**Kick-off memo: whole-body gamma knife**

Regional cancer hospitals want to treat small tumours of the head and trunk without surgery. We will build them a cobalt-60 radiosurgery machine (a gamma knife) with its own patient couch. We expect to sell 12 a year. It is a premium product: safety and accuracy come before cost, but nothing should need tooling that 12 machines can't pay for.

**Treatment**
- Beams meet at one focus and reach it from directions spread over at least 160°. The focus stays within 1 mm.
- At least 1.8 Gy/min at the focus, in air, with new sources.
- Three field sizes: 6 mm or less, about 16 mm, and at least 28 mm.
- The patient weighs up to 135 kg. Any point up to 700 mm from the head end of the couch top, and up to 120 mm to either side of its middle, can be brought to the focus.
- Patients can be treated from either end of the machine. They sit down on the couch at 850 mm or lower.

**Safety**
- Leakage with the beam off meets IEC 60601-2-11: at most 0.2 mGy/h at 5 cm from the housing, and 0.02 mGy/h at 1 m from the sources.
- If power fails or anyone presses stop, the beam shuts by itself within 5 s. Staff can then shut it and free the patient by hand.

**Site**
- Room 7 m by 5 m, 2.5 m high, with the couch in any position. Flat concrete floor, anchors allowed.
- Installed mass at most 9 t. The control cabinet stands apart and is a separate project.

**Sources**
- Sealed capsules, 6.7 mm in diameter and 21 mm long, 9 TBq each.
- A licensed firm loads them on site from a shielded cask. Its flange has four M10 screws at 56 by 96 mm and two 12 mm dowels 96 mm apart. The load comes out through the middle.

Processes and suppliers are open.

## Design

Sizes are in mm. Masses of moving groups are estimates until the first machine is weighed.

**1. What the targets mean as loads**

One 9 TBq capsule is far too weak, so the sources must be many, and close. Shielding them makes a heavy head: about 2.7 t, centred 0.6 m from the focus. Held level, that is 2,670 × 9.81 × 0.6 = 15.7 kN·m. The couch carries 135 kg on a long overhang.

**2. An open crescent instead of a ring**

A fixed helmet of sources can't treat the trunk. A closed ring with a turning rotor can, but it fails twice:
- Its counterweight at 0.9 m would weigh 15.7 / (9.81 × 0.9) = 1.8 t. Added to 7.6 t, that is over the 9 t limit.
- It blocks the couch's way to the other end.

So a fixed crescent of 2,200 diameter stands on a pedestal at one side and stops 440 past its axis. Only the head travels, through 180°. The axis is 1,115 above the floor, which makes the machine 2,215 high.

**3. Eighteen sources behind tungsten**

Eighteen capsules lie in two staggered rows, in a fan of about 15° each way, on average 550 from the focus. At 0.309 Gy·m²/(TBq·h), 162 TBq gives 162 × 0.309 / 0.55² = 165 Gy/h, or 2.8 Gy/min. The sources absorb about a quarter, which leaves 2.1.

Cobalt radiation falls to 1/e in 10 mm of tungsten alloy and in 24 mm of steel. The shutter has at least 140 of alloy along each beam. In steel that would be 336, and only 304 lies between the head's face and the bore liner. The core, its cap and the shutter are therefore tungsten alloy. Steel plate surrounds them, where there is room.

The sources sit in one steel bar that slides into the core from the cask, through a guide in the rear of the head.

**4. One turning selector for shutter and fields**

The fan is 255 wide at the collimators. Three sets and a shutter that slide along the axis would need 3 × 255 = 765 of travel. Turned about the gantry axis, each step is only 6°, or 51 at radius 483. One block is the shutter and seats the fine and small apertures; a steel bar beside it holds the large ones.

Apertures of 2.15, 6 and 11, enlarged by their distances from source and focus, give fields of about 5.9, 16 and 33.

The motor gives 2.39 × 119 × 10.9 less losses, or 2.48 kN·m. It has no brake. A clutch at its output opens without current, and a tension spring shuts the selector. By estimate the spring gives 740 N·m at the large apertures and 210 when shut, against 460 and 125 of weight and friction. A rotary damper with its own pinion limits the speed. A hand crank on its shaft shuts the selector even if the motor or its gearbox seizes, once the clutch is open.

**5. Swinging 2.7 t without losing the focus**

- **Guides:** two curved rails of radius 800, with two carriages each. The worst carriage sees about 20 kN by estimate, against 49.5 rated.
- **Drive:** 9.55 N·m × 250 × 11.25, less 15%, gives 22.8 kN·m against 15.7.
- **Teeth:** 15.7 / 0.81 = 19.4 kN. On module 6 with 48 of common width that is about 200 MPa at the root, so the pinions are hardened 42CrMo4.
- **Safety brake:** 60 × 70 × 11.25 = 47 kN·m through its own gearbox, key and pinion. It drops when the scale tape and the motor encoder disagree.
- **Truth:** the welded frame warps, so both rail seats are milled from two datum holes reamed in line through it. The gear sector stands on fifteen packers, each ground to its place.

**6. A couch that turns about nothing**

The crescent comes within 25 of the floor below the focus, so no pivot arm fits there. The couch runs on two concentric floor rails, of radius 685 and 815. Its overhang is worst with the cradle drawn out and the patient sitting on its tail, at about 6 kN·m. Over the 130 between the rails that is 46 kN, or 23 kN per carriage, against 103 static. Rolling drag is about 0.3 kN·m; the drive gives 1.6.

**7. Lift, cross and long slides**

- **Lift:** 370 of travel takes the cradle floor from 750 to just past the focus. A steel ram runs between two tower plates. Couch top and patient weigh 445 kg, or 4.4 kN; the screw gives 12 kN. Gears drive it, since a broken belt would drop the patient, and a safety nut follows the ball nut.
- **Cross:** 150 each way, 2.7 kN against rolling drag.
- **Long:** 1,000 in and 610 out, 1.35 kN. It has no brake, so staff can draw the patient out by hand with about 200 N.

Belts drive the two level screws, and an encoder on each screw's far end catches a jumped belt.

**8. Processes for twelve a year**

- Structure: S355 plate, cut by laser or plasma, welded where it must be stiff, then milled only at seats.
- Shield: flat S235 plates, clamped or stitch-welded into packs that a hoist can lift.
- Gears: hobbed 42CrMo4.
- Tungsten pieces: bought sintered and ground from a licensed specialist.
- Cones and deck: formed ABS sheet, drafted for the mould.
- Other covers: laser-cut, bent aluminium or steel.
- Liner: rolled stainless, 10 thick.
- Cradle: a bought carbon sandwich board with bent ABS walls, so no metal lies in the beam.
- Also bought: rails, ball screws, drives, bearings, sensors and safety edges.

**9. Cables and touch**

The head's four cables roll in a loop inside the crescent. The couch's cross the floor inside the track, with a loop each for the cross slide and the lift. The head's cover floats on rubber mounts, and a push on it trips switching strips. These, the safety edges and the stop buttons all free the selector's clutch.

**Order of assembly**

1. Dowel, level, anchor and grout the floor plates; fit the swivel rails.
2. Bolt down the machined crescent; fit rails, packers and sector.
3. Bring in the outer shield packs with drive and brake, then tip plates and liner.
4. Build the inner shield aside, empty, and bring it in. Close the head with its cheeks, align the beams, ream and dowel.
5. Build the couch upward from its foot.
6. Wire, and prove the interlocks with a dummy source bar.
7. Load sources, survey, and fit the remaining covers.

**Service**

- The gantry motor comes out through a notch in the frame, with the head at the top on its safety brake. Two M20 screws lock it first, since one failed brake would drop 2.7 t. They wait in the frame's outer shell, held by a soft thread-locking compound; once the band is off, they are turned 30 deep into the rim of the head's drive plate, 1.0 m from the axis. Afterwards they go back with fresh compound. Either alone would carry the full 15.7 / 1.0 = 15.7 kN, at about 400 MPa in its core across the gap of 8; its hardened steel stands over 1,000.
- The selector drive and damper each come out on four screws.
- Sources are changed through the same port.

**Check against the brief**

| Target | Verdict |
|---|---|
| Arc 160° | Met, 180° |
| Focus within 1 mm | Not shown: the sag of head and frame over the whole swing must be worked out before release, then tested |
| 1.8 Gy/min | Met by calculation in the two larger fields, 2.1; not yet shown in the smallest, 1.85, whose apertures hide the sources' rims. At 2 wide they would give only about 1.6; at 2.15 they give 1.6 × (2.15 / 2)² = 1.85. That rests on the guessed quarter lost in the sources, which has to be worked out for the real capsule; then the dose rate must be measured |
| Fields | Met by geometry: 16 and 33. The smallest, 5.9, keeps within 6 only with a bore under 2.15 × 6 / 5.9 = 2.186, a tolerance still to be set. All to be measured |
| 135 kg | Met by the drives and guides worked above; the strength of frame and cradle isn't shown and needs its sums before release. Frame and cradle stiffness to be tested |
| 700 along | Met, 800, for targets 20 to 105 above the cradle floor; missed for higher ones, and lower ones lose part of the arc to the side walls. A firm pad, not in the model yet, must come with the couch to lift the low ones, bought to stay 20 thick under 135 kg. It is laid only for them, since it costs the others 20 of height. Would the buyer accept face-down treatment for the high ones, though the middle of a trunk over 2 × 105 = 210 deep stays out of reach? |
| 120 to either side | Missed over the full arc: the cradle can move 150 toward the gap, but at most about 24 toward the head, and less for targets under 60 above its floor. Gap-side targets must be treated from the other end, where they need 120 of the 150 toward the gap. The buyer has yet to agree to this |
| Either end | Met, 180° of swivel |
| Sit at 850 | Met at the open tail, 750; the side walls reach 935 |
| Leakage | Counted as missed until it is worked out in every direction and the weakest places have their alloy; then to be tested. Estimates so far: 0.13 and 0.017 mGy/h |
| Shut in 5 s | To be tested; estimate 0.5 to 4 s. A relay in the cabinet watches the mains and opens the safety contactors when it fails, since a battery backs the clutch's 24 V |
| Shut and free by hand | Met: crank and unbraked slide |
| Room | Met: 6.1 by 4.3 m swept, 2.2 m high |
| 9 t | Met by estimate, 7.6 t, before the added alloy, for which 1.4 t is left |
| Cask | Met: four M10 threads at 56 by 96, two 12 dowels 96 apart, the load through the middle |
| Cost | Not costed; whether 12 machines can pay for the moulds of cones and deck isn't shown until they are priced |

**Limits that stay open**

- A target more than about 24 off the middle on the gap side, or less if it lies low, needs the couch swung to the other end, a part arc or a shifted patient.
- The head swings only with the cradle raised 260 or more, so a target can lie at most 105 above the cradle floor. Unless the buyer accepts this limit and the one before it, the cradle must become narrower.
- Run right in under full load, the cradle's nose hangs an estimated 8 to 15 low. The target must be set on the laser with the patient in place.
- The leakage margin at 1 m is thin. Before the tungsten is ordered, leakage must be worked out in every direction. Liner and frame leave no room for more steel behind the sources, so alloy must replace steel where the shield is weakest, at a cost in head weight.

**Open points**

Not yet in the model below:
- Needed before release: the leakage sums and the added alloy, the sums for the sag of head and frame, for the strength of frame and cradle and for the loss in the sources, the smallest bore's tolerance, the pad, the moulds' prices, and the buyer's answers.

design.py (build123d, millimetres) builds the pieces and their assembly, and ends with product, the parts list, where each made piece names the folder of its shop programs. Its other words: bodies: what moves as one, the first standing still; joins: how the copies of a body hold; joints: a tree, each at 0 in the pose drawn; after: joints that move first; stops: copies that meet at the end of a range; couples: gears, screws, belts and cables; springs: their two ends; cables: drawn only; order: each copy with the way it comes from, and how far; show: about six seconds of the product at work; stands: false if it is held, hung or bolted down; mounted: what a wall, door or bench holds; bends: pressed aside as the other moves; carries: the load of its use; yearly: how many are made in a year; spec: the ratings, loads, sizes and flows of such a product; drives: what moves each axis; tools: tool points with their payload; unit: two parts of one bought reducer or screw. Part 1 of 7:

FILE: design.py
import math
from collections import namedtuple
from contextlib import contextmanager
from functools import cache

from build123d import *


# Cobalt-60 radiosurgery machine. The origin is on the floor under the focus; x runs along the couch.
# Gantry pieces are drawn about the gantry's axis: u points at the head as it stands, v down, w along x.
# Couch pieces are drawn from the swivel axis and the floor.

# ---- Ranges
GANTRY_SWING = 90
SELECTOR_STEP = 6  # shut at 0; the fine, the small and the large apertures lie one, two and three steps upward
SELECTOR_RANGE = 3 * SELECTOR_STEP
SWIVEL_RANGE = 180
CROSS_TRAVEL = 150
LIFT_TRAVEL = 370  # brings the cradle's floor just past the focus
LONG_IN, LONG_OUT = 1000, 610  # the cradle's tail stops a hand's width short of the deck
TREATING_LIFT = 260  # the head swings only round a raised cradle
PATIENT_KG = 135

# ---- Crescent covers
AXIS_Z = 1115
CONE_R, CREASE_R, BORE_R = 1100, 825, 615
FRONT_RIM, REAR_RIM, FACE_X = 230, -432, 580
CONE_SLOPE = (CONE_R - CREASE_R) / (FACE_X - FRONT_RIM)
CONE_WALL, CREASE_ROUND, LIP_ROUND, LIP_DEEP, LIP_DRAFT, LIP_CUT_R = 5, 60, 28, 72, 2.5, 614
TIP = 440  # the crescent is cut off this far past its axis
CAP_T = 3
BAND_R, BAND_T = 1090, 2
BAND_FROM, BAND_TO, LOWER_BAND_FROM = -113.5, 40, 82
BAND_POSTS, LOWER_BAND_POSTS, BAND_POST_W = (-111, 38.3), (83, 111), (-200, 0, 200)
LINER_R, LINER_T, LINER_HALF = 619, 10, 445  # held only at its tips, it sags 3 in the head's slit, which leaves it 9
LINER_SCREWS, LINER_SCREW_V = (-375, -225, -75, 75, 225, 375), 512
COVER_BLOCKS = (-108, -80, -52, -24, 4, 30)
TIP_BLOCK, TIP_BLOCK_V = 30, 570
CAP_SCREWS = [(-330, 620), (330, 620), (-330, 900), (130, 900)]

# ---- Pedestal
SKIN = 2
PLINTH_TOP, PLINTH_WIDE, PLINTH_FROM, PLINTH_TO = 80, 195, 110, 1215
PEDESTAL_TOP = (886, 476)  # u and z where the slope meets the band
PEDESTAL_SCREWS = [(640, 110), (990, 110), (790, 300)]  # u and z
PLINTH_SCREWS, PLINTH_SCREW_Z = (200, 860, 1150), 12
NAME_PLATE = (170, 150)

# ---- Frame
PLATE = 50
FRAME_X, FRAME_IN, FRAME_OUT, FRONT_OUT = 403, 700, 1060, 945
MIDDLE_X, MIDDLE_IN = 151, 870
TIP_PLATE_T = 30
TIP_SCREWS = [(PLATE / 2 - FRAME_X, (660, 860)), (MIDDLE_X + PLATE / 2, (820, 910)), (FRAME_X - PLATE / 2, (660, 780))]
FRAME_TIP = TIP - CAP_T - TIP_PLATE_T
FLOOR_T, SEAT = 25, 2
SOLE_TOP = FLOOR_T + PLATE
SOLE_FROM, SOLE_TO, SOLE_HALF, WING_FROM, WING_HALF = 230, 1200, 330, 380, 515
SOLE_NOTCH = (60, 420)  # half width and end of the couch cables' way out
GANTRY_MID = (FRONT_RIM + REAR_RIM) / 2
SOLE_BOLTS = [(GANTRY_MID + dx, -u) for dx in (-410, 410) for u in (640, 880, 1120)]
SOLE_DOWELS = [(GANTRY_MID + dx, -820) for dx in (-480, 480)]
HEEL_ANCHORS, ANCHOR_WINDOW = [(GANTRY_MID + dx, -u) for dx in (-410, 410) for u in (760, 1000)], 76  # reached through the sole, under the plinths
CONNECTOR_U, CONNECTOR_Z, CONNECTOR_CUT, CONNECTOR_SCREWS = (790, 880), 175, (36, 86), (32, 103)  # heavy-duty connector, size 16
SHELL_NOTCH = 47.5  # angle of the cable notch in the outer shell
SERVICE_NOTCH, SERVICE_DEEP = (68, 80), 220  # the gantry's motor comes out here, while the safety brake and two locking screws hold the head at the top
EARTH_U, EARTH_Z = (820, 835, 850), 208

# ---- Guides: the milled seat that locates the rail, then the rail, then the carriage
Guide = namedtuple("Guide", "seat wide high waist screw hole head sink top gap block body flange long steel along across thread deep")
GUIDE_20 = Guide(20.1, 20, 17.5, 14.6, 5, 6, 9.5, 8.5, 30, 4.6, 44, 44, 8, 77.5, 50.5, 36, 32, 5, 6)
GUIDE_25 = Guide(23.1, 23, 22, 16.6, 6, 7, 11, 9, 40, 5.5, 48, 48, 10, 84, 58, 35, 35, 6, 8)
GUIDE_35F = Guide(34.2, 34, 29, 25, 8, 9, 14, 12, 48, 7.5, 100, 68, 18, 112.4, 80, 62, 82, 10, 18)
GUIDE_45 = Guide(45.2, 45, 38, 33, 12, 14, 20, 17, 70, 9.5, 86, 86, 16, 139.4, 97, 60, 60, 10, 17)
RAIL_PITCH = 60


def polar(r, angle):
    return r * math.cos(math.radians(angle)), r * math.sin(math.radians(angle))


def ring(r, angles):
    return [polar(r, a) for a in angles]


def row(middle, pitch, count):
    return [middle + (k - (count - 1) / 2) * pitch for k in range(count)]


def grid(middle, dx, dy, angle=0):
    """Four spots, dx by dy apart, turned by angle."""
    c, s = polar(1, angle)
    return [(middle[0] + c * x - s * y, middle[1] + s * x + c * y) for x in (-dx / 2, dx / 2) for y in (-dy / 2, dy / 2)]


def both(spots):
    """The spots and their mirror images in the first axis."""
    return [(x, side * y) for side in (1, -1) for x, y in spots]


def seen(side, spots):
    """The spots on a plate that is drawn from the front (side 1) or from behind (side -1)."""
    return [(u, side * v) for u, v in spots]


def swung(spots, angles):
    """The spots, turned about the origin by each of the angles."""
    return [(c * x - s * y, s * x + c * y) for c, s in ring(1, angles) for x, y in spots]


# ---- Gantry axis
Gear = namedtuple("Gear", "module teeth")
ARC_R, ARC_HALF, ARC_HOLES, ARC_BLOCK = 800, 112, row(0, 11, 21), 16
GANTRY_SECTOR, GANTRY_PINION = Gear(6, 270), Gear(6, 24)
SECTOR_T, SECTOR_IN, SECTOR_TEETH = 50, 722, 165
SECTOR_SCREWS, SECTOR_DOWELS = ring(742, row(0, 15, 15)), ring(742, (-52.5, 52.5))
PACKER_D, PACKER_T = 40, 8  # the sector stands on packers, which take up 6 of the welded plate's warp each way
SECTOR_ROOM, SECTOR_WAY_DEEP, GEARBOX_SPACER_T = 8, 10, 5  # it runs in a channel of the drive plate, 5 off its floor; the pinions run 10 off the frame
ARC_LAND, ARC_LAND_DEEP = 80, 4  # a land is milled under each rail's carriages, so that the seat cleans up in a warped plate
DRIVE_U = GANTRY_SECTOR.module * (GANTRY_SECTOR.teeth + GANTRY_PINION.teeth) / 2
DRIVE_ANGLE = 12 * 360 / GANTRY_SECTOR.teeth  # the drive lies below and the safety brake above the shield behind the sources
DRIVE_SPOTS = ring(DRIVE_U, (DRIVE_ANGLE, -DRIVE_ANGLE))
BUFFER_V, BUFFER_D, BUFFER_H = 720, 70, 30
LIMIT_R, LIMIT_ANGLE, LIMIT_PAST = 725, 22, 1.8  # a limit trips 0.2 degrees past the range, before the buffer
FLAG = (30, 40, 30)
SCALE_R, SCALE_HALF, SCALE_GROOVE, SCALE_DEEP, TAPE_T = 866, GANTRY_SWING + 3, 22, 12, 1.5  # the tape lies round the inner wall of a groove

# ---- Head
HEAD_FACE, HEAD_END, PANEL_R = 315, 570, 608
HEAD_R = 610
HEAD_OUTLINE = [(HEAD_FACE, 272), (362, 307), (497, 343)]
SHIELD_OUTLINE = [(325, 262), (370, 297), (506, 330)]
SHIM_T = 1
CHEEK_X, CHEEK_R, HEAD_HALF = FRAME_X - SEAT + GUIDE_35F.top + SHIM_T, 850, 372
LOCK_ANGLES, LOCK_W = (-4, 4), 3.5 * PLATE - CHEEK_X  # for service at the top, two screws in the outer shell are turned into the drive plate's rim
BRIDGE_IN, BRIDGE_OUT, BRIDGE_HALF, BACK_R, TALL_R = 638, 694, 315, 862, 1002
INNER_RODS, OUTER_RODS = both([(528, 235), (450, 275)]), ring(666, (-24, -8, 8, 24))
CHEEK_SCREWS = both([(360, 60), (360, 170), (485, 215)])
INNER_DOWELS, OUTER_DOWELS = both([(350, 115)]), ring(666, (-16, 16))
CARRIAGE_PINS = swung(both([(ARC_R - GUIDE_35F.block / 2 - 5, 28)]), (-ARC_BLOCK, ARC_BLOCK))  # each carriage lies against two
PANEL_BLOCK_U, PANEL_SCREW_IN = (400, 480), 38
PANEL_BLOCK, PANEL_POST = (44, 16, 10), (345, 0)
WRAP_SCREW_U, WRAP_FLOAT = 405, 15  # the wrap and its two panels float as one on rubber mounts, and are the touch guard
CHEEK_WINDOW = [(575, 322), (520, 275)]  # the cables' way between the liner and the cone
SLOT_EDGE_U, SLOT_EDGE = (465, 720), (45, 25)  # safety edges ahead of the cheeks
SIGN_U, SIGN_SIDE = 382, 115
SEAM_U, SEAM_W, SEAM_DEEP = 341, 2.5, 1  # the seam of the head's nose is a groove in the panel
BEAM_LAMP, BEAM_LAMP_SIZE, BEAM_LAMP_ROUND = (345, 195), (50, 170, 45), 6
SHADE_PROUD = 10
BEAM_LAMP_HOLES = [(BEAM_LAMP[0], BEAM_LAMP[1] + v) for v in (-60, 0, 60)]

# ---- Sources and selector
ROW_ANGLE, FAN_PITCH = 1.25, 3.5
FAN = [(side * ROW_ANGLE, a) for side in (1, -1) for a in row(side * FAN_PITCH / 4, FAN_PITCH, 9)]
BAR_IN, BAR_OUT, BAR_HALF, WING_IN = 350, 479, 250, 380
BAR_TAPER, BAR_GAP = SELECTOR_STEP / 2, 0.4
FINE_ANGLE, SMALL_ANGLE, LARGE_ANGLE = SET_ANGLES = SELECTOR_STEP, 2 * SELECTOR_STEP, SELECTOR_RANGE
SELECTOR_FROM, WING_FROM_ANGLE, SELECTOR_TO = -16.5, SELECTOR_RANGE + BAR_TAPER, 31.5
WING_ANGLE, WING_TAPER = (SELECTOR_TO + WING_FROM_ANGLE) / 2, (SELECTOR_TO - WING_FROM_ANGLE) / 2
SHUTTER_FROM, SHUTTER_TO = -20, LARGE_ANGLE - BAR_TAPER
SHUTTER_FACE, SHUTTER_R = 323, 483  # its faces come level with the head's at the two ends of its range
CAVITY_R, CAVITY_HALF, CAVITY_OPEN = 486, 35, 60
INSERT_D, INSERT_L, LARGE_L, APERTURES = 16, 140, 120, (2.15, 6, 11)  # fields of 5.9, 16 and 33 at the focus, with a penumbra of 3
INSERT_HEAD_D, INSERT_HEAD_L, HEAD_SEAT_D, HEAD_SEAT_DEEP = 18.6, 4, 19, 9
CORE_HALF, CORE_R = 140, SHUTTER_R + 2
CORE_SPLIT, CORE_CAP_V, CORE_CAP_SCREWS, CORE_CAP_GRIP, CORE_CAP_THREAD = 576, 70, row(0, 160, 4), 20, 18
SOURCE_IN, SOURCE_OUT, SOURCE_HALF, SOURCE_END, SOURCE_PLAY = 531, 564, 19, 165, 0.05
DRAWER_MID, DRAWER_NOSE, DRAWER_EDGE, CORE_MOUTH = ((SOURCE_IN + SOURCE_OUT) / 2, 0), 3, 1, 2  # chamfers
SOURCE_D, SOURCE_L, SEAT_D, SOURCE_SEAT, WINDOW_D, CHANNEL_D = 6.7, 21, 6.8, 30, 4.5, 6
PLUG_D, PLUG_L, PLUG_THREAD = 8, 8, 12
PORT, PORT_PLAY, PORT_FIT, GUIDE_PLAY = 60, 2, 0.2, 0.25  # the port guide's side, and its room in the shield, in its two seats and round the source body
DOCK, DOCK_T, PORT_COVER_T = (110, 128), 25, 10
DOCK_SCREWS, DOCK_DOWELS, PORT_SCREWS = grid(DRAWER_MID, 88, 30), both([(DRAWER_MID[0], 48)]), grid(DRAWER_MID, 56, 96)
DOCK_FACE = CHEEK_X + PLATE + 2 * DOCK_T
CARRIER_T, CARRIER_SEAT, GUIDE_T = 20, 1, 20
GUIDE_X = BAR_HALF + CARRIER_T - CARRIER_SEAT + GUIDE_20.top + SHIM_T
SELECTOR_MID, SELECTOR_HALF = (SELECTOR_FROM + SELECTOR_TO) / 2, (SELECTOR_TO - SELECTOR_FROM) / 2
SELECTOR_R, SELECTOR_HOLES, SELECTOR_BLOCKS = 405, row(0, 8.5, 6), (-10, 6)
SELECTOR_SECTOR, SELECTOR_PINION, SELECTOR_TEETH = Gear(4, 240), Gear(4, 22), 15
SELECTOR_ANGLE, SELECTOR_CENTRES = 10 * 360 / SELECTOR_SECTOR.teeth, SELECTOR_SECTOR.module * (SELECTOR_SECTOR.teeth + SELECTOR_PINION.teeth) / 2
PINION_ANGLES = (SELECTOR_ANGLE, -SELECTOR_ANGLE)  # the drive lies below the loading port, and the damper above it
PINION_SPOTS, PINION_ROOM, UNIT_WINDOW = ring(SELECTOR_CENTRES, PINION_ANGLES), 104, 126
SELECTOR_SCREW_R, SELECTOR_SCREWS, SELECTOR_DOWELS = 462, (-7, -1, 6), (-4, 2.5)
BAR_SCREWS, BAR_DOWELS = [(365, 0), *both([(430, 11)])], [(384, 0), (446, 0)]
WING_SCREW_SPOTS = both([(440, 18)])
SHUTTER_SCREWS, SHUTTER_DOWELS = [*ring(432, (-9.5, -3, 5, 12)), *ring(372, (-1, 5.5, 12))], [polar(432, -6.25), *ring(372, (2.25, 8.75))]
CORE_SCREWS, CORE_DOWELS = both([(505, 45), (555, 52)]), both([(530, 68)])
SHUT_SENSORS = [polar(r, SELECTOR_TO - 1) for r in (435, 468)]
APERTURE_SENSOR, TARGET_H = polar(446, BAR_TAPER), 10  # it sees a pin of the carrier at each set of apertures, and nothing between them
TARGET_PINS = swung([APERTURE_SENSOR], SET_ANGLES)
SELECTOR_SCALE_R, SELECTOR_SCALE_W, SELECTOR_READER_ANGLE = 469, 12, 9
SELECTOR_READER = polar(SELECTOR_SCALE_R, SELECTOR_READER_ANGLE)
SHUT_BUFFER_D, SHUT_BUFFER_H, SHUT_BUFFER_W = 40, 25, row(0, 150, 4)
ARM_R, ARM_ANGLE, ARM_D, ARM_END = 452, -14, 36, HEAD_END - 14
SPRING_POST, SPRING_W, HOOK_GROOVE = (440, 288), ARM_END - 20, (24, 9)
SPRING_WIRE, SPRING_D, SPRING_COILS, SPRING_PRELOAD = 8, 56, 38, 49

# ---- Alignment laser on the front cone
LASER_U, LASER_V, LASER_OUT = 735, -72, 112
LASER_SOCKET_V, LASER_HEAD_R, LASER_KNOB_Z, LASER_CLAMP_Z = 18, 27, 72, 22
LASER_TOP, LASER_GROOVE_Z, LASER_STUD, LASER_STUD_D, LASER_STUD_H = 153, 52, (-15, -10), 10, 20

# ---- Swivel
TRACK_IN, TRACK_OUT, FOOTPRINT_FROM = 630, 900, 170
TRACK_RAILS, TRACK_BLOCKS = (685, 815), (6.4, 5.4)
TRACK_PAST, TRACK_HOLES = 15, row(SWIVEL_RANGE / 2, 7, 30)
TRACK_SECTOR, SWIVEL_PINION, TRACK_TEETH, TRACK_SECTOR_T = Gear(6, 300), Gear(6, 20), 161, 25
TRACK_SECTOR_IN, TRACK_SCREWS = 862, ring(877, row(SWIVEL_RANGE / 2, 14, 14))
SWIVEL_X = TRACK_SECTOR.module * (TRACK_SECTOR.teeth + SWIVEL_PINION.teeth) / 2
ANCHORS_NEAR = ring(930, (-13, -167)) + ring(600, (-9, -27, -153, -171)) + [(GANTRY_MID + 440, -260), *HEEL_ANCHORS]
ANCHORS_FAR = ring(600, row(90, 18, 10))
TRACK_FLAG_R, TRACK_SENSOR, TRACK_FLAG_PAST = 752, 4.5, 2
LEVELLING_SCREWS = ring(TRACK_FLAG_R, (15, 60, 120, 165, -25, -155)) + [(GANTRY_MID + dx, -1100) for dx in (-170, 170)]
SEAM_DOWELS, SEAM_DOWEL_L = [(side * 720, 0, FLOOR_T / 2) for side in (1, -1)], 32
TRACK_FLAGS = (TRACK_SENSOR - TRACK_FLAG_PAST, TRACK_SENSOR + SWIVEL_RANGE + TRACK_FLAG_PAST)
FOOT_SEAT, FOOT_SEAT_TO = 1, 875  # milled after welding
FOOT_Z, FOOT_T, FOOT_FROM, FOOT_TO, FOOT_HALF = FLOOR_T - SEAT + GUIDE_45.top - FOOT_SEAT, 25, 636, 1055, 165
FOOT_TOP = FOOT_Z + FOOT_T
# The limit trips half a degree past the range and a dog under the foot plate meets a buffer at one; the rails run on to nearly three
STOP_PAST, STOP_R, STOP_BLOCK, STOP_SCREWS = 1, sum(TRACK_RAILS) / 2, (30, 80, 62), [(0, -35), (0, -65)]
DOG, DOG_ANGLES, DOG_SCREWS = (30, 50, 35), (-3, 7.5), both([(0, 13)])
DOG_PLACES = [Rot(0, 0, a) * Pos(STOP_R, 0, FOOT_Z + FOOT_SEAT - DOG[2]) for a in DOG_ANGLES]
DOG_HOLES = [tuple((at * Pos(*p)).position)[:2] for at in DOG_PLACES for p in DOG_SCREWS]
SWIVEL_BUFFER_D, SWIVEL_BUFFER_H, SWIVEL_BUFFER = 30, 20, (0, 0, STOP_BLOCK[2] - STOP_BLOCK[0] / 2)
STOP_LEAD = STOP_PAST + math.degrees((DOG[1] / 2 + SWIVEL_BUFFER_H) / (STOP_R - SWIVEL_BUFFER_D / 2))
STOP_PLACES = [Rot(0, 0, a) * Pos(STOP_R, 0, FLOOR_T) * Rot(0, 0, turn) for a, turn in ((DOG_ANGLES[0] - STOP_LEAD, 0), (DOG_ANGLES[1] + SWIVEL_RANGE + STOP_LEAD, 180))]
WEB_T, WEB_Y, WING_X, WALL_X, WALL_HALF = 20, 125, 750, 1020, 285
WEB_SCREW_X, WING_SCREWS, WALL_SCREWS_Y = 823, (185, 255), (50, 140, 265)

# ---- Cross slide
BASE_Z, BASE_T, BASE_FROM, BASE_TO, BASE_HALF = 235, 30, 745, 1490, 320
BASE_TOP = BASE_Z + BASE_T
CROSS_RAILS, CROSS_RAIL_L, CROSS_BLOCK = (785, 1430), 590, 100
SLIDE_Z, SLIDE_T, SLIDE_HALF = BASE_TOP - SEAT + GUIDE_25.top, 25, 165
SLIDE_TOP = SLIDE_Z + SLIDE_T
NUT_OFFSET, NUT_HOLDER_T = 38, 40
CROSS_X, CROSS_SHOULDER, CROSS_THREAD = 880, 200, 385
BELT_CENTRES, PULLEY_TEETH, BELT_PITCH = 98.7, (20, 40), 5
TRAY_POSTS, TRAY_POST_L = both([(950, 135), (1330, 135)]), 90

# ---- Ball screw ends, from the shoulder toward the drive
SCREW_D, JOURNAL_D, DRIVE_END_D = 25, 20, 14
BEARING_D, BEARING_W = 47, 14
PLATE_W, DRIVE_PLATE_T = 2 * BEARING_W, 12
WHEEL_W = PLATE_W + DRIVE_PLATE_T + 1
HOUSING_D, HOUSING_LIP, HOUSING_BORE, HOUSING_SCREWS = 74, 6, 39, ring(30.5, (45, 135, 225, 315))
HOUSING_H = PLATE_W - 0.3  # the outer rings stand proud of it
OVERRUN = 2  # a slide's limit trips this far past its range, and its hard stop lies 3 or more beyond
JOURNAL_END, ENCODER_SCREWS = BEARING_W + 3.5, [(-32, 0), (32, 0)]  # an encoder on the far end of a belt-driven screw checks the motor's
NUT_D, NUT_SCREWS = 40, ring(25.5, (0, 45, 135, 180, 225, 315))  # DIN 69051 flange

# ---- Lift
RAM_FROM, RAM_TO, RAM_BOTTOM, RAM_TOP = 1060, 1260, 65, 680
RAM_X, LIFT_BLOCKS, LIFT_RAIL_L = (RAM_FROM + RAM_TO) / 2, (478, 638), RAM_TOP - RAM_BOTTOM
TOWER_GROOVE = 3
TOWER_Y, TOWER_T, TOWER_TO = PLATE / 2 - SEAT + GUIDE_25.top - TOWER_GROOVE, 25, 1400
TOWER_SCREWS, TOWER_DOWELS = (1095, 1190, 1285, 1375), (1142, 1330)
SAFETY_NUT_L = 25
LIFT_X, LIFT_THREAD, LIFT_GEAR = 1350, 445 + SAFETY_NUT_L, Gear(3, 50)
LIFT_MOTOR_X = LIFT_X + LIFT_GEAR.module * LIFT_GEAR.teeth
NUT_BRIDGE_Z, NUT_BRIDGE_T = 533, 25
NUT_BRIDGE_SCREWS = grid((LIFT_X, 0), 64, 2 * TOWER_Y + TOWER_T)
BULKHEAD_T, BULKHEAD_BOTTOM, BULKHEAD_TOP = 20, 500, 615
BULKHEADS = (RAM_FROM - BULKHEAD_T, RAM_TO, 1425, 1920)
BULKHEAD_SCREWS = (522, 558, 594)
LIFT_PLATE_SCREWS = both([(x + BULKHEAD_T / 2, 42) for x in BULKHEADS[1:3]])

# ---- Long slide
GIRDER_Y, GIRDER_T, GIRDER_FROM, GIRDER_TO, GIRDER_TOP, GIRDER_BOTTOM, TAIL_Z = 255, 20, 770, 2960, 701, 480, 628
LONG_Z, LONG_RAIL_X, LONG_RAIL_L, LONG_BLOCKS = 660, 1785, 2000, (1835, 2125)
RUNNER_Y, RUNNER_T, RUNNER_FROM, RUNNER_TO = GIRDER_Y + SEAT - GUIDE_20.top, 12, 1790, 2170
LONG_Y = RUNNER_Y - RUNNER_T - NUT_OFFSET
LONG_SHOULDER, LONG_THREAD, LONG_NUT = 840, 1950, 1960
FRONT_BULKHEAD_X, TAIL_X = LONG_SHOULDER - PLATE_W - DRIVE_PLATE_T, LONG_SHOULDER + LONG_THREAD
RUNNER_PITCH = 85
RUNNER_SCREWS = row((RUNNER_FROM + RUNNER_TO) / 2, RUNNER_PITCH, 5)

# ---- Couch covers and cradle
COUCH_HALF, COUCH_TOP, COUCH_BOTTOM, COUCH_END, SIDE_T = 295, 735, 350, 2512, 3
COUCH_NOSE, COUCH_FRONT, NOTCH = (678, 620), 745, (1730, 433)
DECK_STEP = (2150, 2222, 620)
DECK_FROM, DECK_BOTTOM, DECK_TOP, DECK_WALL = 2140, 622, 725.2, 4.2
DECK_SECTIONS = [(290, 3020, 3055), (283, 2992, 3025)]  # half width, corner and crown of the end, below and above
OPENING_HALF, OPENING_TO = 258, 2965
GREASE_HOLE = (2646, 663)
LIP_Y, LIP_SCREWS, DECK_SCREWS = 267, (800, 1230, 1660, 2090), (2300, 2620, 2930)
LAMPS, LAMP = ((1776, 505), (1806, 505)), (22, 64)
STOP_BUTTON = (1800, 560)  # on the far side
SIDE_PADS = [(1740, 500), (2000, 500)]
EDGE_T, EDGE_H, EDGE_BELOW, EDGE_FROM, EDGE_TO, EDGE_HALF = 8, 25, 8, 775, 1720, 268  # safety edges over the tray
FRONT_PANEL_X, FRONT_PANEL_T, FRONT_POST_Z = COUCH_FRONT + 4, 6, (510, 620)  # it passes the front shroud with 6 of room, and enters its flare with 17
TRAY_HALF, TRAY_BOTTOM, TRAY_TO, TRAY_NOSE = 305, 335, 1725, 698
SKIRT_HALF, SKIRT_TOP, SKIRT_NOSE, SKIRT_TAIL = 325, 330, (708, 771), (1493, 1660)
SKIRT_SCREWS = (870, 1130, 1390)
CRADLE_Z, CRADLE_T, CRADLE_HALF, CRADLE_FROM, CRADLE_TO = 710, 40, 255, 200, 2250
TAPER_FROM, TAPER = RUNNER_SCREWS[0], 5 / RUNNER_PITCH  # the board's tail thins toward its end
WALL_T, WALL_R, WALL_LEAN, WALL_FROM, WALL_TO = 8, 197, 25, 585, 1745
WALL_SCREWS, WALL_SCREW_Y = row(1165, 135, 9), 224
HAND_HOLES, STRAP_STUDS = (740, 1335), (1025, 1460)
INDEX_HOLES = both([(x, 150) for x in (340, 480)])  # take the pins of a head frame or mask
ROLLER_X, ROLLER_D, ROLLER_L, AXLE_D, AXLE_L = 842, 50, 200, 17, 210  # a roller carries the cradle at the couch's front
ROLLER_Z, ROLLER_BRACKET_T = CRADLE_Z - ROLLER_D / 2, 20
ROLLER_BRACKET_SCREWS = [(side * (AXLE_L + ROLLER_BRACKET_T) / 2, z) for side in (1, -1) for z in (645, 688)]

# ---- Cable clamps: each cable's diameter and its place across the bundle
LOOP_CABLES = ((14, 113), (10, 126), (8, 136), (6, 144))
FLOOR_CABLES = ((4, -22), (10, -12), (10, 0), (10, 12), (10, 24), (8, 35), (4, 43), (4, 49), (4, 55))
LOOP_OUT, LOOP_IN = FRAME_OUT - PLATE - 12, BACK_R + 14
LOOP_CLAMP_H, LOOP_CLAMP_SUNK, LOOP_CLAMP_SCREWS = 48, 6, both([(-15, 8)])
LOOP_CLAMP_AT = Rot(0, 0, 30) * Pos(polar(LOOP_OUT, 5)[0], 0) * Rot(180, 0, 0)
HEAD_CLAMP_ANGLE = -6
HEAD_CLAMP_AT = Rot(0, 0, HEAD_CLAMP_ANGLE) * Pos(polar(LOOP_IN, 4)[0], 0) * Rot(0, 0, 180)
FLOOR_CLAMP_Y, FLOOR_CLAMP_H = -442, 16
FLOOR_CLAMP_SCREWS = [(x, FLOOR_CLAMP_Y) for x in (-66, 33)]

# ---- Interlock board
BOARD, BOARD_T, BOARD_POST = (130, 60), 1.6, 10
BOARD_HOLES = grid((0, 0), BOARD[0] - 10, BOARD[1] - 10)
HEAD_BOARD, COUCH_BOARD = (535, 0), (0, 558)
TRUNK, CHANNELS, SOCKET_H = (0, -18), [(x, 18) for x in row(0, 12, 9)], 7

# ---- Threads: pitch and clearance hole
PITCH = {3: 0.5, 4: 0.7, 5: 0.8, 6: 1, 8: 1.25, 10: 1.5, 12: 1.75, 16: 2, 20: 2.5}
CLEAR = {3: 3.4, 4: 4.5, 5: 5.5, 6: 6.6, 8: 9, 10: 11, 12: 13.5, 16: 17.5, 20: 22}
HEX_KEY = {3: 2.5, 4: 3, 5: 4, 6: 5, 8: 6, 10: 8, 12: 10, 16: 14, 20: 17}
CAP_HEAD = {3: 5.5, 4: 7, 5: 8.5, 6: 10, 8: 13, 10: 16, 12: 18, 16: 24, 20: 30}
SMALL_KEY = {4: 2.5, 5: 3, 6: 4, 8: 5, 10: 6, 12: 8, 16: 10}
KEYS = {14: (5, 2.3), 22: (6, 2.8), 32: (10, 3.3), 65: (18, 4.4)}  # DIN 6885: width, depth in the hub
TOOLING_D = 7.5  # holes that hold a plate on the router
TORCH_WAY = 62  # the narrowest window in the thick plate
DRILL_POINT = math.tan(math.radians(31))

UP, DOWN, EAST, WEST, NORTH, SOUTH = (0, 0, 1), (0, 0, -1), (1, 0, 0), (-1, 0, 0), (0, 1, 0), (0, -1, 0)
ON_BASE = (Align.CENTER, Align.CENTER, Align.MIN)
HANGING = (Align.CENTER, Align.CENTER, Align.MAX)


# ======================================================================== Features

def facing(spots, z, way):
    """Places on the spots (at height z, if they have none), looking along way."""
    return [Location(Plane((*p, z)[:3], z_dir=way)) for p in spots]


@cache
def bit(*steps, point=False):
    """The room that a stepped hole takes below z = 0: (diameter, depth) pairs."""
    outline = [(0, 0, 0), *[(d / 2, 0, -z) for d, z in steps]]
    d, z = steps[-1]
    outline.append((0, 0, -z - point * d / 2 * DRILL_POINT))
    return Solid.revolve(Face(Wire.make_polygon(outline)), 360, Axis.Z)


def sink(tool, spots, z, way):
    with Locations(*facing(spots, z, way)):
        add(tool, mode=Mode.SUBTRACT)


def drill(spots, z, d, depth=None, way=UP, blind=False):
    """Plain holes from the face at z; without a depth, down to z = 0."""
    sink(bit((d, 0), (d, depth or z), point=blind), spots, z, way)


def tap(spots, z, d, depth=None, way=UP):
    """Tapped holes, blind with their core hole; without a depth, through to z = 0."""
    if depth:
        core, end = round(d - PITCH[d] + 0.01, 1), depth + math.ceil(2 * PITCH[d])
        sink(bit((d, 0), (d, depth), (core, depth), (core, end), point=True), spots, z, way)
    else:
        drill(spots, z, d)


def countersink(spots, z, d, depth=None, way=UP, sunk=0):
    """Clearance holes for ISO 10642 screws, whose heads lie sunk below the face."""
    top = round(2.24 * d + 2 * sunk, 2)
    sink(bit((top, 0), (CLEAR[d], (top - CLEAR[d]) / 2), (CLEAR[d], depth or z)), spots, z, way)


def arc_band(r0, r1, a0, a1):
    """A piece of a ring, as a face."""
    inner, outer = ([Vector(*polar(r, a)) for a in (a0, (a0 + a1) / 2, a1)] for r in (r0, r1))
    return Face(Wire([Edge.make_three_point_arc(*inner), Edge.make_line(inner[2], outer[2]), Edge.make_three_point_arc(*outer[::-1]), Edge.make_line(outer[0], inner[0])]))


def arc_slot(r, a0, a1, wide):
    """A curved slot with round ends, as a face."""
    inner, outer = (ring(r + side * wide / 2, (a0, (a0 + a1) / 2, a1)) for side in (-1, 1))
    nose = lambda a, way: Vector(*polar(r, a)) + Vector(*polar(wide / 2, a + 90 * way))
    return Face(Wire([Edge.make_three_point_arc(*spots) for spots in (outer, (outer[2], nose(a1, 1), inner[2]), inner[::-1], (inner[0], nose(a0, -1), outer[0]))]))


def slot(a, b, wide):
    """A straight slot with round ends, as a face."""
    return Face(Wire(Edge.make_line(Vector(*a), Vector(*b)).offset_2d(wide / 2).edges()))


def rail_seat(outline, z, deep=SEAT):
    """A shallow seat, milled into the face at z."""
    add(Pos(0, 0, z - deep) * Solid.extrude(outline, (0, 0, deep)), mode=Mode.SUBTRACT)


def shape(*corners, mode=Mode.ADD):
    """A polygon in the open sketch, whichever way round its corners go."""
    turn = sum(a[0] * b[1] - a[1] * b[0] for a, b in zip(corners, corners[1:] + corners[:1]))
    Polygon(*(corners if turn > 0 else corners[::-1]), align=None, mode=mode)


def span(x0, x1, y0, y1, radius=0, mode=Mode.ADD):
    """A rectangle between its edges."""
    with Locations(((x0 + x1) / 2, (y0 + y1) / 2)):
        if radius:
            RectangleRounded(abs(x1 - x0), abs(y1 - y0), radius, mode=mode)
        else:
            Rectangle(abs(x1 - x0), abs(y1 - y0), mode=mode)


def windows(spots, d):
    with Locations(*spots):
        Circle(d / 2, mode=Mode.SUBTRACT)


def mirrored(half):
    """An outline that is symmetric about the first axis, from its upper half."""
    return [*half, *[(x, -y) for x, y in reversed(half) if y]]


def upright(half):
    """An outline that is symmetric about the second axis, from its right half."""
    return [*half, *[(-x, y) for x, y in reversed(half) if x]]


def fold(plane, a, b, angle, radius, t):
    """Bends a sheet that lies on plane, left of its edge from a to b; up for a positive angle.
    Gives the plane of the next flat: its origin at b, x toward a and y away from the bend."""
    start, end, up = plane.from_local_coords(a), plane.from_local_coords(b), plane.z_dir
    along = (start - end).normalized()
    hinge = Axis(end + up * (radius + t if angle > 0 else -radius), along if angle > 0 else -along)
    add(Solid.revolve(Face(Wire.make_polygon([start, end, end + up * t, start + up * t])), abs(angle), hinge))
    origin, x, z = (Vector(Vertex(end + v).rotate(hinge, abs(angle))) for v in (Vector(), along, up))
    return Plane(origin, x - origin, z - origin)


def flat(plane, t, *corners):
    """A flat of a sheet piece."""
    turn = sum(a[0] * b[1] - a[1] * b[0] for a, b in zip(corners, corners[1:] + corners[:1]))
    face = Face(Wire.make_polygon([plane.from_local_coords(c) for c in (corners if turn > 0 else corners[::-1])]))
    add(Solid.extrude(face, plane.z_dir * t))


def teeth(gear, first, count, backlash):
    """Edges of involute teeth at 20 degrees; tooth 0 is centred on the first axis. Each gap's arc runs from the foot of one tooth to the next."""
    pitch_r, step = gear.module * gear.teeth / 2, 360 / gear.teeth
    base_r, root_r, tip_r = pitch_r * math.cos(math.radians(20)), pitch_r - 1.25 * gear.module, pitch_r + gear.module
    involute = lambda r: math.degrees(math.tan(a := math.acos(min(base_r / r, 1))) - a)
    half = lambda r: step / 4 - math.degrees(backlash / 2 / pitch_r) + involute(pitch_r) - involute(r)
    # Below the involute lies the fillet that the hob's rounded corner rolls out; it is drawn on the pinions.
    nose = 0.2 * gear.module
    deep = pitch_r - root_r - nose
    corner = math.pi * gear.module / 4 - deep * math.tan(math.radians(20)) - nose / math.cos(math.radians(20)) + backlash / 2
    rolled = []
    for lean in (0, 20, 40, 55, 64, 70):
        down, aside = polar(deep / math.cos(math.radians(lean)) + nose, lean)
        travel = deep * math.tan(math.radians(lean))
        rolled.append((math.hypot(pitch_r - down, aside), step / 2 - math.degrees((corner - travel) / pitch_r + math.atan2(aside, pitch_r - down))))
    small = count == gear.teeth
    low = rolled[-1][0] if small else root_r
    rolled[-1] = low, half(low)
    radii, foot = [low + (tip_r - low) * k for k in (0, 0.1, 0.3, 0.6, 1)], rolled[0][1] if small else half(low)
    edges = []
    for k in range(first, first + count):
        spot = lambda r, a: Vector(*polar(r, k * step + a))
        for side in (-1, 1):
            edges.append(Edge.make_spline([spot(r, side * half(r)) for r in radii]))
            if small:
                edges.append(Edge.make_spline([spot(r, side * a) for r, a in rolled]))
        edges.append(Edge.make_three_point_arc(*(spot(tip_r, s * half(tip_r)) for s in (-1, 0, 1))))
        if k < first + count - 1 or count == gear.teeth:
            edges.append(Edge.make_three_point_arc(spot(root_r, foot), spot(root_r, step / 2), spot(root_r, step - foot)))
    return edges, root_r, (first * step - foot, (first + count - 1) * step + foot)


def backlash(gear):
    return 0.04 * gear.module


def wheel_face(gear):
    return Face(Wire(teeth(gear, 0, gear.teeth, backlash(gear))[0]))


def sector_face(gear, count, inner_r):
    """An odd count of teeth about the first axis; it ends in the middle of a gap."""
    edges, root_r, (_, last) = teeth(gear, -(count // 2), count, backlash(gear))
    end = count * 180 / gear.teeth
    for side in (1, -1):
        edges.append(Edge.make_three_point_arc(*ring(root_r, (side * last, side * (last + end) / 2, side * end))))
        edges.append(Edge.make_line(polar(root_r, side * end), polar(inner_r, side * end)))
    edges.append(Edge.make_three_point_arc(*ring(inner_r, (-end, 0, end))))
    face = Face(Wire(edges))
    return face if face.normal_at().Z > 0 else -face


def keyed_bore(d, length):
    """A bore with its DIN 6885 keyway along the first axis."""
    width, deep = KEYS[d]
    Cylinder(d / 2, length, align=ON_BASE, mode=Mode.SUBTRACT)
    Box(d / 2 + deep, width, length, align=(Align.MIN, Align.CENTER, Align.MIN), mode=Mode.SUBTRACT)


def keyed_shaft(d, z0, z1, key_from, key_to):
    """A shaft end with its fitted key along the first axis."""
    width, deep = KEYS[d]
    with Locations((0, 0, z0)):
        Cylinder(d / 2 - 0.01, z1 - z0, align=ON_BASE)
    with Locations((0, 0, key_from)):
        Box(d / 2 + deep - 0.3, width - 0.02, key_to - key_from, align=(Align.MIN, Align.CENTER, Align.MIN))


def rail_holes(length):
    return row(0, RAIL_PITCH, int((length - 16) // RAIL_PITCH) + 1)


def block_holes(guide, radius, angles):
    """Screw holes of curved-rail carriages."""
    return [p for a in angles for p in grid(polar(radius, a), guide.across, guide.along, a)]


def servo_holes(middle, size, angle=0):
    """Flange holes: a 60 servo on a 70 circle, a 90 gearbox on 100, a 120 one on 130, a 220 gearbox on 250."""
    side = {60: 70, 90: 100, 120: 130, 220: 250}[size] / math.sqrt(2)
    return grid(middle, side, side, angle)


def moved(spots, x, y):
    return [(x + a, y + b) for a, b in spots]


# ======================================================================== Floor and frame

FLOOR_TOOLING = ring(752, (30, 90, 150))


def sole_notch():
    span(-SOLE_NOTCH[0], SOLE_NOTCH[0], 0, -SOLE_NOTCH[1], 20, Mode.SUBTRACT)


def floor_plate(side):
    """One half of the ring that carries the swivel's rails; the near half also carries the gantry."""
    anchors = ANCHORS_FAR if side > 0 else ANCHORS_NEAR
    mine = lambda spots: [p for p in spots if p[1] * side > 0]
    edge = SOLE_HALF + PLINTH_WIDE - SKIN
    with BuildPart() as plate:
        with BuildSketch():
            add(arc_band(TRACK_IN, TRACK_OUT, 90 * side - 90, 90 * side + 90))
            with Locations(*anchors):
                Circle(45)
            if side < 0:
                span(GANTRY_MID - edge, GANTRY_MID + edge, -FOOTPRINT_FROM, 2 * SKIN - PLINTH_TO, 8)
                sole_notch()
            windows(anchors, CLEAR[20])  # for M20 floor anchors, which the site's builder sets
        extrude(amount=FLOOR_T)
        for r in TRACK_RAILS:
            rail_seat(arc_slot(r, -TRACK_PAST, SWIVEL_RANGE + TRACK_PAST, GUIDE_45.seat), FLOOR_T)
        tap(mine([p for r in TRACK_RAILS for p in ring(r, TRACK_HOLES)]), FLOOR_T, GUIDE_45.screw)
        tap(mine(TRACK_SCREWS), FLOOR_T, 8)
        tap(mine(LEVELLING_SCREWS), FLOOR_T, 16)
        drill(SEAM_DOWELS, 0, 10, SEAM_DOWEL_L / 2 + 2, (0, -side, 0), blind=True)
        tap(mine([p for a in TRACK_FLAGS for p in flag_holes(TRACK_FLAG_R, a)]), FLOOR_T, 6)
        drill([(x, side * y) for x, y in FLOOR_TOOLING], FLOOR_T, TOOLING_D)
        if side < 0:
            tap(SOLE_BOLTS, FLOOR_T, 20)
            tap([(at * Pos(*p)).position for at in STOP_PLACES for p in STOP_SCREWS], FLOOR_T, 10)
            drill(SOLE_DOWELS, FLOOR_T, 12)
            for way in (1, -1):
                tap([(GANTRY_MID + way * edge, -u, PLINTH_SCREW_Z) for u in plinth_screws(way)], 0, 5, 12, (way, 0, 0))
    return plate.part


def plinth_screws(way):
    return PLINTH_SCREWS if way > 0 else (680, *PLINTH_SCREWS[1:])


def flag_holes(r, angle):
    x, y = polar(r, angle)
    return [(x + dx, y + dy) for dx, dy in ring(11, (angle + 90, angle - 90))]


@cache
def make_near_floor_plate():
    return floor_plate(-1)


@cache
def make_far_floor_plate():
    return floor_plate(1)


@cache
def make_sole():
    """Its wings fill the plinths."""
    with BuildPart() as sole:
        with BuildSketch() as outline:
            shape(*moved(upright([(SOLE_HALF, -SOLE_FROM), (SOLE_HALF, -WING_FROM), (WING_HALF, -WING_FROM), (WING_HALF, -SOLE_TO)]), GANTRY_MID, 0))
            fillet(outline.vertices(), 10)
            sole_notch()
            windows(HEEL_ANCHORS, ANCHOR_WINDOW)
        extrude(amount=PLATE)
        drill(SOLE_DOWELS, PLATE, 12)
        sink(bit((SOLE_COUNTERBORE, 0), (SOLE_COUNTERBORE, SOLE_SUNK), (CLEAR[20], SOLE_SUNK), (CLEAR[20], PLATE)), SOLE_BOLTS, PLATE, UP)
        drill(SOLE_TOOLING, PLATE, TOOLING_D)
        tap(FLOOR_CLAMP_SCREWS, PLATE, 5, 12)
    return sole.part


SOLE_COUNTERBORE, SOLE_SUNK, SOLE_TOOLING = 33, 21, grid((GANTRY_MID, -760), 900, 600)


def crescent(inner, outer):
    """Outline of a frame plate in the open sketch."""
    Circle(outer)
    Circle(inner, mode=Mode.SUBTRACT)
    span(-FRAME_TIP, -2 * outer, -2 * outer, 2 * outer, mode=Mode.SUBTRACT)


def rim_holes(side):
    """For the cover blocks; side is -1 on a plate that is drawn from behind."""
    for a in COVER_BLOCKS:
        tap([(*polar(FRAME_OUT, side * a), PLATE / 2)], 0, 8, 18, (*polar(1, side * a), 0))


def tip_holes(plate):
    tap(both([(-FRAME_TIP, v) for v in TIP_SCREWS[plate][1]]), PLATE / 2, 12, 24, WEST)


def arc_seat():
    """Milled seat of a gantry rail on the upper face, with its screw holes."""
    rail_seat(ARC_LAND_OUTLINE, PLATE, ARC_LAND_DEEP)
    rail_seat(ARC_SEAT, PLATE - ARC_LAND_DEEP)
    tap(ring(ARC_R, ARC_HOLES), PLATE - ARC_LAND_DEEP - SEAT, 8, 21)
    drill(FRAME_TOOLING, PLATE, TOOLING_D)
    drill(FRAME_DATUMS, PLATE, 16)


FRAME_TOOLING, ARC_SEAT = ring(915, (-100, -35, 35, 100)), arc_slot(ARC_R, -ARC_HALF, ARC_HALF, GUIDE_35F.seat)
ARC_LAND_OUTLINE = arc_slot(ARC_R, -ARC_HALF, ARC_HALF, ARC_LAND)
FRAME_DATUMS = ring(856, (-102, 102))  # reamed in line through the welded frame; both rail seats are cut from them
SCALE_SEAT = arc_slot(SCALE_R + SCALE_GROOVE / 2, -SCALE_HALF - 1, SCALE_HALF + 1, SCALE_GROOVE)
CONNECTOR_SPOTS = [(u, CONNECTOR_Z - AXIS_Z) for u in CONNECTOR_U]


@cache
def make_rear_plate():
    """Drawn as seen from behind, with its rail seat uppermost."""
    with BuildPart() as plate:
        with BuildSketch():
            crescent(FRAME_IN, FRAME_OUT)
        extrude(amount=PLATE)
        arc_seat()
        rail_seat(SCALE_SEAT, PLATE, SCALE_DEEP)
        drill(SECTOR_SCREWS, PLATE, CLEAR[12])
        drill(SECTOR_DOWELS, PLATE, 12)
        rim_holes(-1)
        tip_holes(0)
    return plate.part


@cache
def make_middle_plate():
    with BuildPart() as plate:
        with BuildSketch():
            crescent(MIDDLE_IN, FRAME_OUT)
        extrude(amount=PLATE)
        rim_holes(1)
        tip_holes(1)
        tap([(LOOP_CLAMP_AT * Pos(*p)).position for p in LOOP_CLAMP_SCREWS], 0, 5, 14, DOWN)
    return plate.part


LIMIT_FLAGS = [side * (GANTRY_SWING + LIMIT_ANGLE + LIMIT_PAST) for side in (-1, 1)]


@cache
def make_front_plate():
    with BuildPart() as plate:
        with BuildSketch():
            crescent(FRAME_IN, FRONT_OUT)
        extrude(amount=PLATE)
        arc_seat()
        tap([p for a in LIMIT_FLAGS for p in flag_holes(LIMIT_R, a)], PLATE, 6, 14)
        tip_holes(2)
    return plate.part


def shell(outer, width, arc):
    with BuildPart() as plate:
        with BuildSketch():
            add(arc_band(outer - PLATE, outer, 0, arc))
        extrude(amount=width / 2, both=True)
    return plate.part


OUTER_SHELL_R, OUTER_SHELL_W = FRAME_OUT, MIDDLE_X + FRAME_X - PLATE
INNER_SHELL_R, INNER_SHELL_W = MIDDLE_IN + PLATE + 10, FRAME_X - 2 * PLATE - MIDDLE_X


@cache
def make_outer_shell():
    with BuildPart() as plate:
        add(shell(OUTER_SHELL_R, OUTER_SHELL_W, 112))
        with BuildSketch(Plane.XY.offset(OUTER_SHELL_W / 2)):
            add(arc_band(OUTER_SHELL_R - PLATE - 1, OUTER_SHELL_R + 1, SHELL_NOTCH - 3, SHELL_NOTCH + 3))
        extrude(amount=-PLATE, mode=Mode.SUBTRACT)
        with BuildSketch(Plane.XY.offset(-OUTER_SHELL_W / 2)):
            add(arc_band(OUTER_SHELL_R - PLATE - 1, OUTER_SHELL_R + 1, *SERVICE_NOTCH))
        extrude(amount=SERVICE_DEEP, dir=UP, mode=Mode.SUBTRACT)
        for a in {abs(a) for a in BAND_POSTS + LOWER_BAND_POSTS}:
            tap([(*polar(OUTER_SHELL_R, a), w) for w in BAND_POST_W], 0, 6, 14, (*polar(1, a), 0))
        for a in LOCK_ANGLES:  # tapped M20; only the upper shell's are used
            drill([(*polar(OUTER_SHELL_R + 1, GANTRY_SWING + a), GANTRY_MID - LOCK_W)], 0, 20, PLATE + 2, (*polar(1, GANTRY_SWING + a), 0))
    return plate.part


@cache
def make_inner_shell():
    return shell(INNER_SHELL_R, INNER_SHELL_W, 115)


FOOT_V, LEG_FOOT, LEG_W = AXIS_Z - SOLE_TOP, (SOLE_FROM + 25, SOLE_TO - 55), OUTER_SHELL_W + 2 * PLATE
WEB_UP = (Vector(*polar(FRAME_OUT - 20, BAND_TO + 1)) - Vector(LEG_FOOT[1], FOOT_V - 15)).normalized()
LEG_WEB = Plane((LEG_FOOT[1], FOOT_V - 15), WEB_UP, (WEB_UP.Y, -WEB_UP.X, 0))  # the pedestal's sloping face; z points inward
LEG_WEB_FROM, LEG_WEB_TO, LEG_WEB_HOLE = 32, 470, (360, 140)
CONNECTOR_PLATE_T, CONNECTOR_PLATE_SCREWS = 6, [(752, 120), (752, 230), (918, 120), (918, 200)]


@cache
def make_leg_web():
    """Closes the pedestal's box over the three legs."""
    with BuildPart() as web:
        with BuildSketch():
            span(LEG_WEB_FROM, LEG_WEB_TO, -LEG_W / 2, LEG_W / 2)
            windows(both([LEG_WEB_HOLE]), 70)
        extrude(amount=PLATE)
    return web.part


@cache
def make_leg():
    """Stands between the sole and the crescent, with a window for the cables."""
    low, high = (tuple(LEG_WEB.from_local_coords((s, 0, PLATE)))[:2] for s in (LEG_WEB_FROM, LEG_WEB_TO + 30))
    with BuildPart() as leg:
        with BuildSketch():
            shape(high, low, (low[0], FOOT_V), (LEG_FOOT[0], FOOT_V), (LEG_FOOT[0], FOOT_V - 60))
            Circle(FRAME_OUT, mode=Mode.SUBTRACT)
            span(CONNECTOR_U[0] - 18, CONNECTOR_U[1] + 18, AXIS_Z - CONNECTOR_Z - 45, AXIS_Z - CONNECTOR_Z + 45, 12, Mode.SUBTRACT)
        extrude(amount=PLATE)
        tap([(u, AXIS_Z - z) for u, z in PEDESTAL_SCREWS], PLATE, 6, 14)
        tap([(u, AXIS_Z - z) for u, z in PEDESTAL_SCREWS + CONNECTOR_PLATE_SCREWS], 0, 6, 14, DOWN)
    return leg.part

@cache
def make_connector_plate():
    """Drawn as seen from behind."""
    with BuildPart() as plate:
        with BuildSketch():
            span(CONNECTOR_U[0] - 52, CONNECTOR_U[1] + 52, CONNECTOR_Z - AXIS_Z - 70, CONNECTOR_Z - AXIS_Z + 70, 6)
            with Locations(*CONNECTOR_SPOTS):
                RectangleRounded(*CONNECTOR_CUT, 6, mode=Mode.SUBTRACT)
        extrude(amount=CONNECTOR_PLATE_T)
        tap([p for spot in CONNECTOR_SPOTS for p in grid(spot, *CONNECTOR_SCREWS)], CONNECTOR_PLATE_T, 4)
        tap([(u, EARTH_Z - AXIS_Z) for u in EARTH_U], CONNECTOR_PLATE_T, 6)  # the paint is masked round the earth screws
        drill([(u, z - AXIS_Z) for u, z in CONNECTOR_PLATE_SCREWS], CONNECTOR_PLATE_T, CLEAR[6])
    return plate.part


def cone_r(x):
    """Outer radius of the covers at x."""
    return CONE_R - CONE_SLOPE * max(x - FRONT_RIM, REAR_RIM - x, 0)


def at_tip(r, u=TIP):
    return math.sqrt(r * r - u * u)


TIP_SPOTS, TIP_PLATE_FROM = [(x, v) for x, vs in TIP_SCREWS for v in vs], 492


def tip_plate(end):
    """Closes the frame's channel; drawn in x and v with its outer face uppermost."""
    top, low = at_tip(FRAME_OUT, TIP - CAP_T), at_tip(FRONT_OUT, TIP - CAP_T)
    with BuildPart() as plate:
        with BuildSketch():
            shape((-FRAME_X, TIP_PLATE_FROM), (FRAME_X, TIP_PLATE_FROM), (FRAME_X, low), (MIDDLE_X + PLATE, top), (-FRAME_X, top))
        extrude(amount=TIP_PLATE_T)
        tap([(x, LINER_SCREW_V) for x in LINER_SCREWS], TIP_PLATE_T, 8)
        tap(CAP_SCREWS, TIP_PLATE_T, 6)
        tap([(0, BUFFER_V)], TIP_PLATE_T, 10)
        countersink(TIP_SPOTS, TIP_PLATE_T, 12)
        if end > 0:
            mirror(about=Plane.XZ, mode=Mode.REPLACE)
    return plate.part


@cache
def make_lower_tip_plate():
    return tip_plate(-1)


@cache
def make_upper_tip_plate():
    return tip_plate(1)


@cache
def make_gantry_sector():
    with BuildPart() as sector:
        with BuildSketch():
            add(sector_face(GANTRY_SECTOR, SECTOR_TEETH, SECTOR_IN))
        extrude(amount=SECTOR_T)
        tap(SECTOR_SCREWS, SECTOR_T, 12)
        drill(SECTOR_DOWELS, SECTOR_T, 12)
    return sector.part


@cache
def make_sector_packer():
    """Each is ground to its place, so that the sector runs true to the rail within 0.05."""
    return tube(PACKER_D, CLEAR[12], PACKER_T)


@cache
def make_swivel_stop():
    """Stands between the rails' ends, low enough for the foot plate to pass over it"""
    with BuildPart() as block:
        Box(*STOP_BLOCK, align=(Align.CENTER, Align.MAX, Align.MIN))
        countersink(STOP_SCREWS, STOP_BLOCK[2], 10)
        tap([SWIVEL_BUFFER], 0, 8, 19, NORTH)
    return block.part


@cache
def make_stop_dog():
    """Hangs under the foot plate between the carriages, and clears the flags"""
    with BuildPart() as block:
        Box(*DOG, align=ON_BASE)
        tap(DOG_SCREWS, DOG[2], 10, 23)
    return block.part


@cache
def make_flag():
    """Target for a limit sensor."""
    with BuildPart() as flag:
        Box(*FLAG, align=ON_BASE)
        countersink(flag_holes(0, 0), FLAG[2], 6)
    return flag.part


# ======================================================================== Head
# The sources lie in a core of tungsten alloy, behind a tungsten shutter, inside a shield of steel plate that is bought ground
# to thickness. A licensed specialist supplies the tungsten pieces, sintered and ground to size.
# Cobalt-60 falls to 1/e in 10 mm of the alloy and in 24 mm of steel. 46 of the alloy lie between the source body and the liner's slit,
# whose curve and steel liner stop what is scattered along it. Shut, and with scatter, an estimated 0.13 mGy/h is left 5 cm from the head
# and 0.017 mGy/h 1 m from the sources (IEC 60601-2-11 allows 0.2 and 0.02).
# Open, the 162 TBq give 2.8 Gy/min at the focus in air, less a quarter that the sources absorb themselves.

def inner_shield():
    """Outline of the shield inside the bore, in the open sketch."""
    shape(*mirrored([*SHIELD_OUTLINE, (HEAD_R + 50, SHIELD_OUTLINE[-1][1])]))
    Circle(HEAD_R, mode=Mode.INTERSECT)


def wrap_side(u, inset=SKIN):
    """Place and outward direction, inset from the outside of the head wrap's flank."""
    (u0, v0), (u1, v1) = HEAD_OUTLINE[1:]
    out = Vector(v0 - v1, u1 - u0).normalized()
    return Vector(u, v0 + (u - u0) * (v1 - v0) / (u1 - u0)) - out * inset, out


LIMIT_SENSORS = ring(LIMIT_R, (-LIMIT_ANGLE, LIMIT_ANGLE))
READER_SCREWS = [(CHEEK_R - 14, v) for v in (-15, 15)]
HEAD_BOARD_HOLES = [(HEAD_BOARD[0] + y, HEAD_BOARD[1] + x) for x, y in BOARD_HOLES]
SELECTOR_SENSORS, SENSOR_WAY = [*SHUT_SENSORS, APERTURE_SENSOR, SELECTOR_READER], 25


def arm_slot(wide=TORCH_WAY):
    add(arc_slot(ARM_R, ARM_ANGLE - SELECTOR_RANGE, ARM_ANGLE, wide), mode=Mode.SUBTRACT)


def loading_port(play):
    """Window for the port guide, through which the source body is pushed in from its transport cask."""
    with Locations(DRAWER_MID):
        RectangleRounded(PORT + 2 * play, PORT + 2 * play, 2 * play, mode=Mode.SUBTRACT)


def end_openings(side):
    """In the open sketch: the spring arm's slot in front; the loading port and the windows of the selector's drive and damper behind."""
    if side > 0:
        arm_slot()
    else:
        for spot, angle in zip(PINION_SPOTS, PINION_ANGLES):
            with Locations(spot):
                RectangleRounded(UNIT_WINDOW, UNIT_WINDOW, 16, rotation=angle, mode=Mode.SUBTRACT)
        loading_port(PORT_PLAY)


def cheek(side):
    """Hangs the head on two carriages. Its dowel holes are reamed with the shields', once the beams are aligned on the axis."""
    low, high = (tuple(wrap_side(u, SKIN + WRAP_FLOAT)[0])[:2] for u in (370, 500))
    outer, way = (PLATE, UP) if side > 0 else (0, DOWN)
    with BuildPart() as plate:
        with BuildSketch():
            shape(*mirrored([SHIELD_OUTLINE[0], low, high, (high[0], HEAD_HALF), (CHEEK_R, HEAD_HALF)]))
            Circle(CHEEK_R, mode=Mode.INTERSECT)
            end_openings(side)
            for flank in (1, -1):
                add(slot(*seen(flank, CHEEK_WINDOW), TORCH_WAY), mode=Mode.SUBTRACT)
        extrude(amount=PLATE)
        drill(OUTER_RODS, PLATE, CLEAR[20])
        drill(CHEEK_SCREWS, PLATE, CLEAR[16])
        drill(block_holes(GUIDE_35F, ARC_R, (-ARC_BLOCK, ARC_BLOCK)), PLATE, CLEAR[10])
        for spots, d in ((INNER_DOWELS, 20), (OUTER_DOWELS, 12), (CARRIAGE_PINS, 10)):
            drill(spots, PLATE, d)
        tap([PANEL_POST], outer, 6, 14, way)
        if side > 0:
            drill(SELECTOR_SENSORS, PLATE, SENSOR_WAY)
            tap(LIMIT_SENSORS, PLATE, 12)
            tap([SPRING_POST], PLATE, 20, 26)
            tap(HEAD_BOARD_HOLES, PLATE, 3, 10)
        else:
            tap(DOCK_SCREWS, 0, 8, 23, DOWN)
            drill(DOCK_DOWELS, PLATE, 12)
            tap(READER_SCREWS, 0, 4, 12, DOWN)
        spot, out = wrap_side(WRAP_SCREW_U, SKIN + WRAP_FLOAT)
        for flank in (1, -1):
            tap([(spot.X, flank * spot.Y, PLATE / 2)], 0, 6, 14, (out.X, flank * out.Y, 0))
    return plate.part


@cache
def make_front_cheek():
    return cheek(1)


@cache
def make_rear_cheek():
    return cheek(-1)


def shim(guide, t):
    """Lies under a carriage; it is picked for thickness when the head is closed."""
    with BuildPart() as sheet:
        with BuildSketch():
            RectangleRounded(guide.block, guide.steel, 3)
            windows(grid((0, 0), guide.across, guide.along), CLEAR[guide.thread])
        extrude(amount=t)
    return sheet.part


@cache
def make_carriage_shim():
    return shim(GUIDE_35F, SHIM_T + ARC_LAND_DEEP)


@cache
def make_selector_shim():
    return shim(GUIDE_20, SHIM_T)
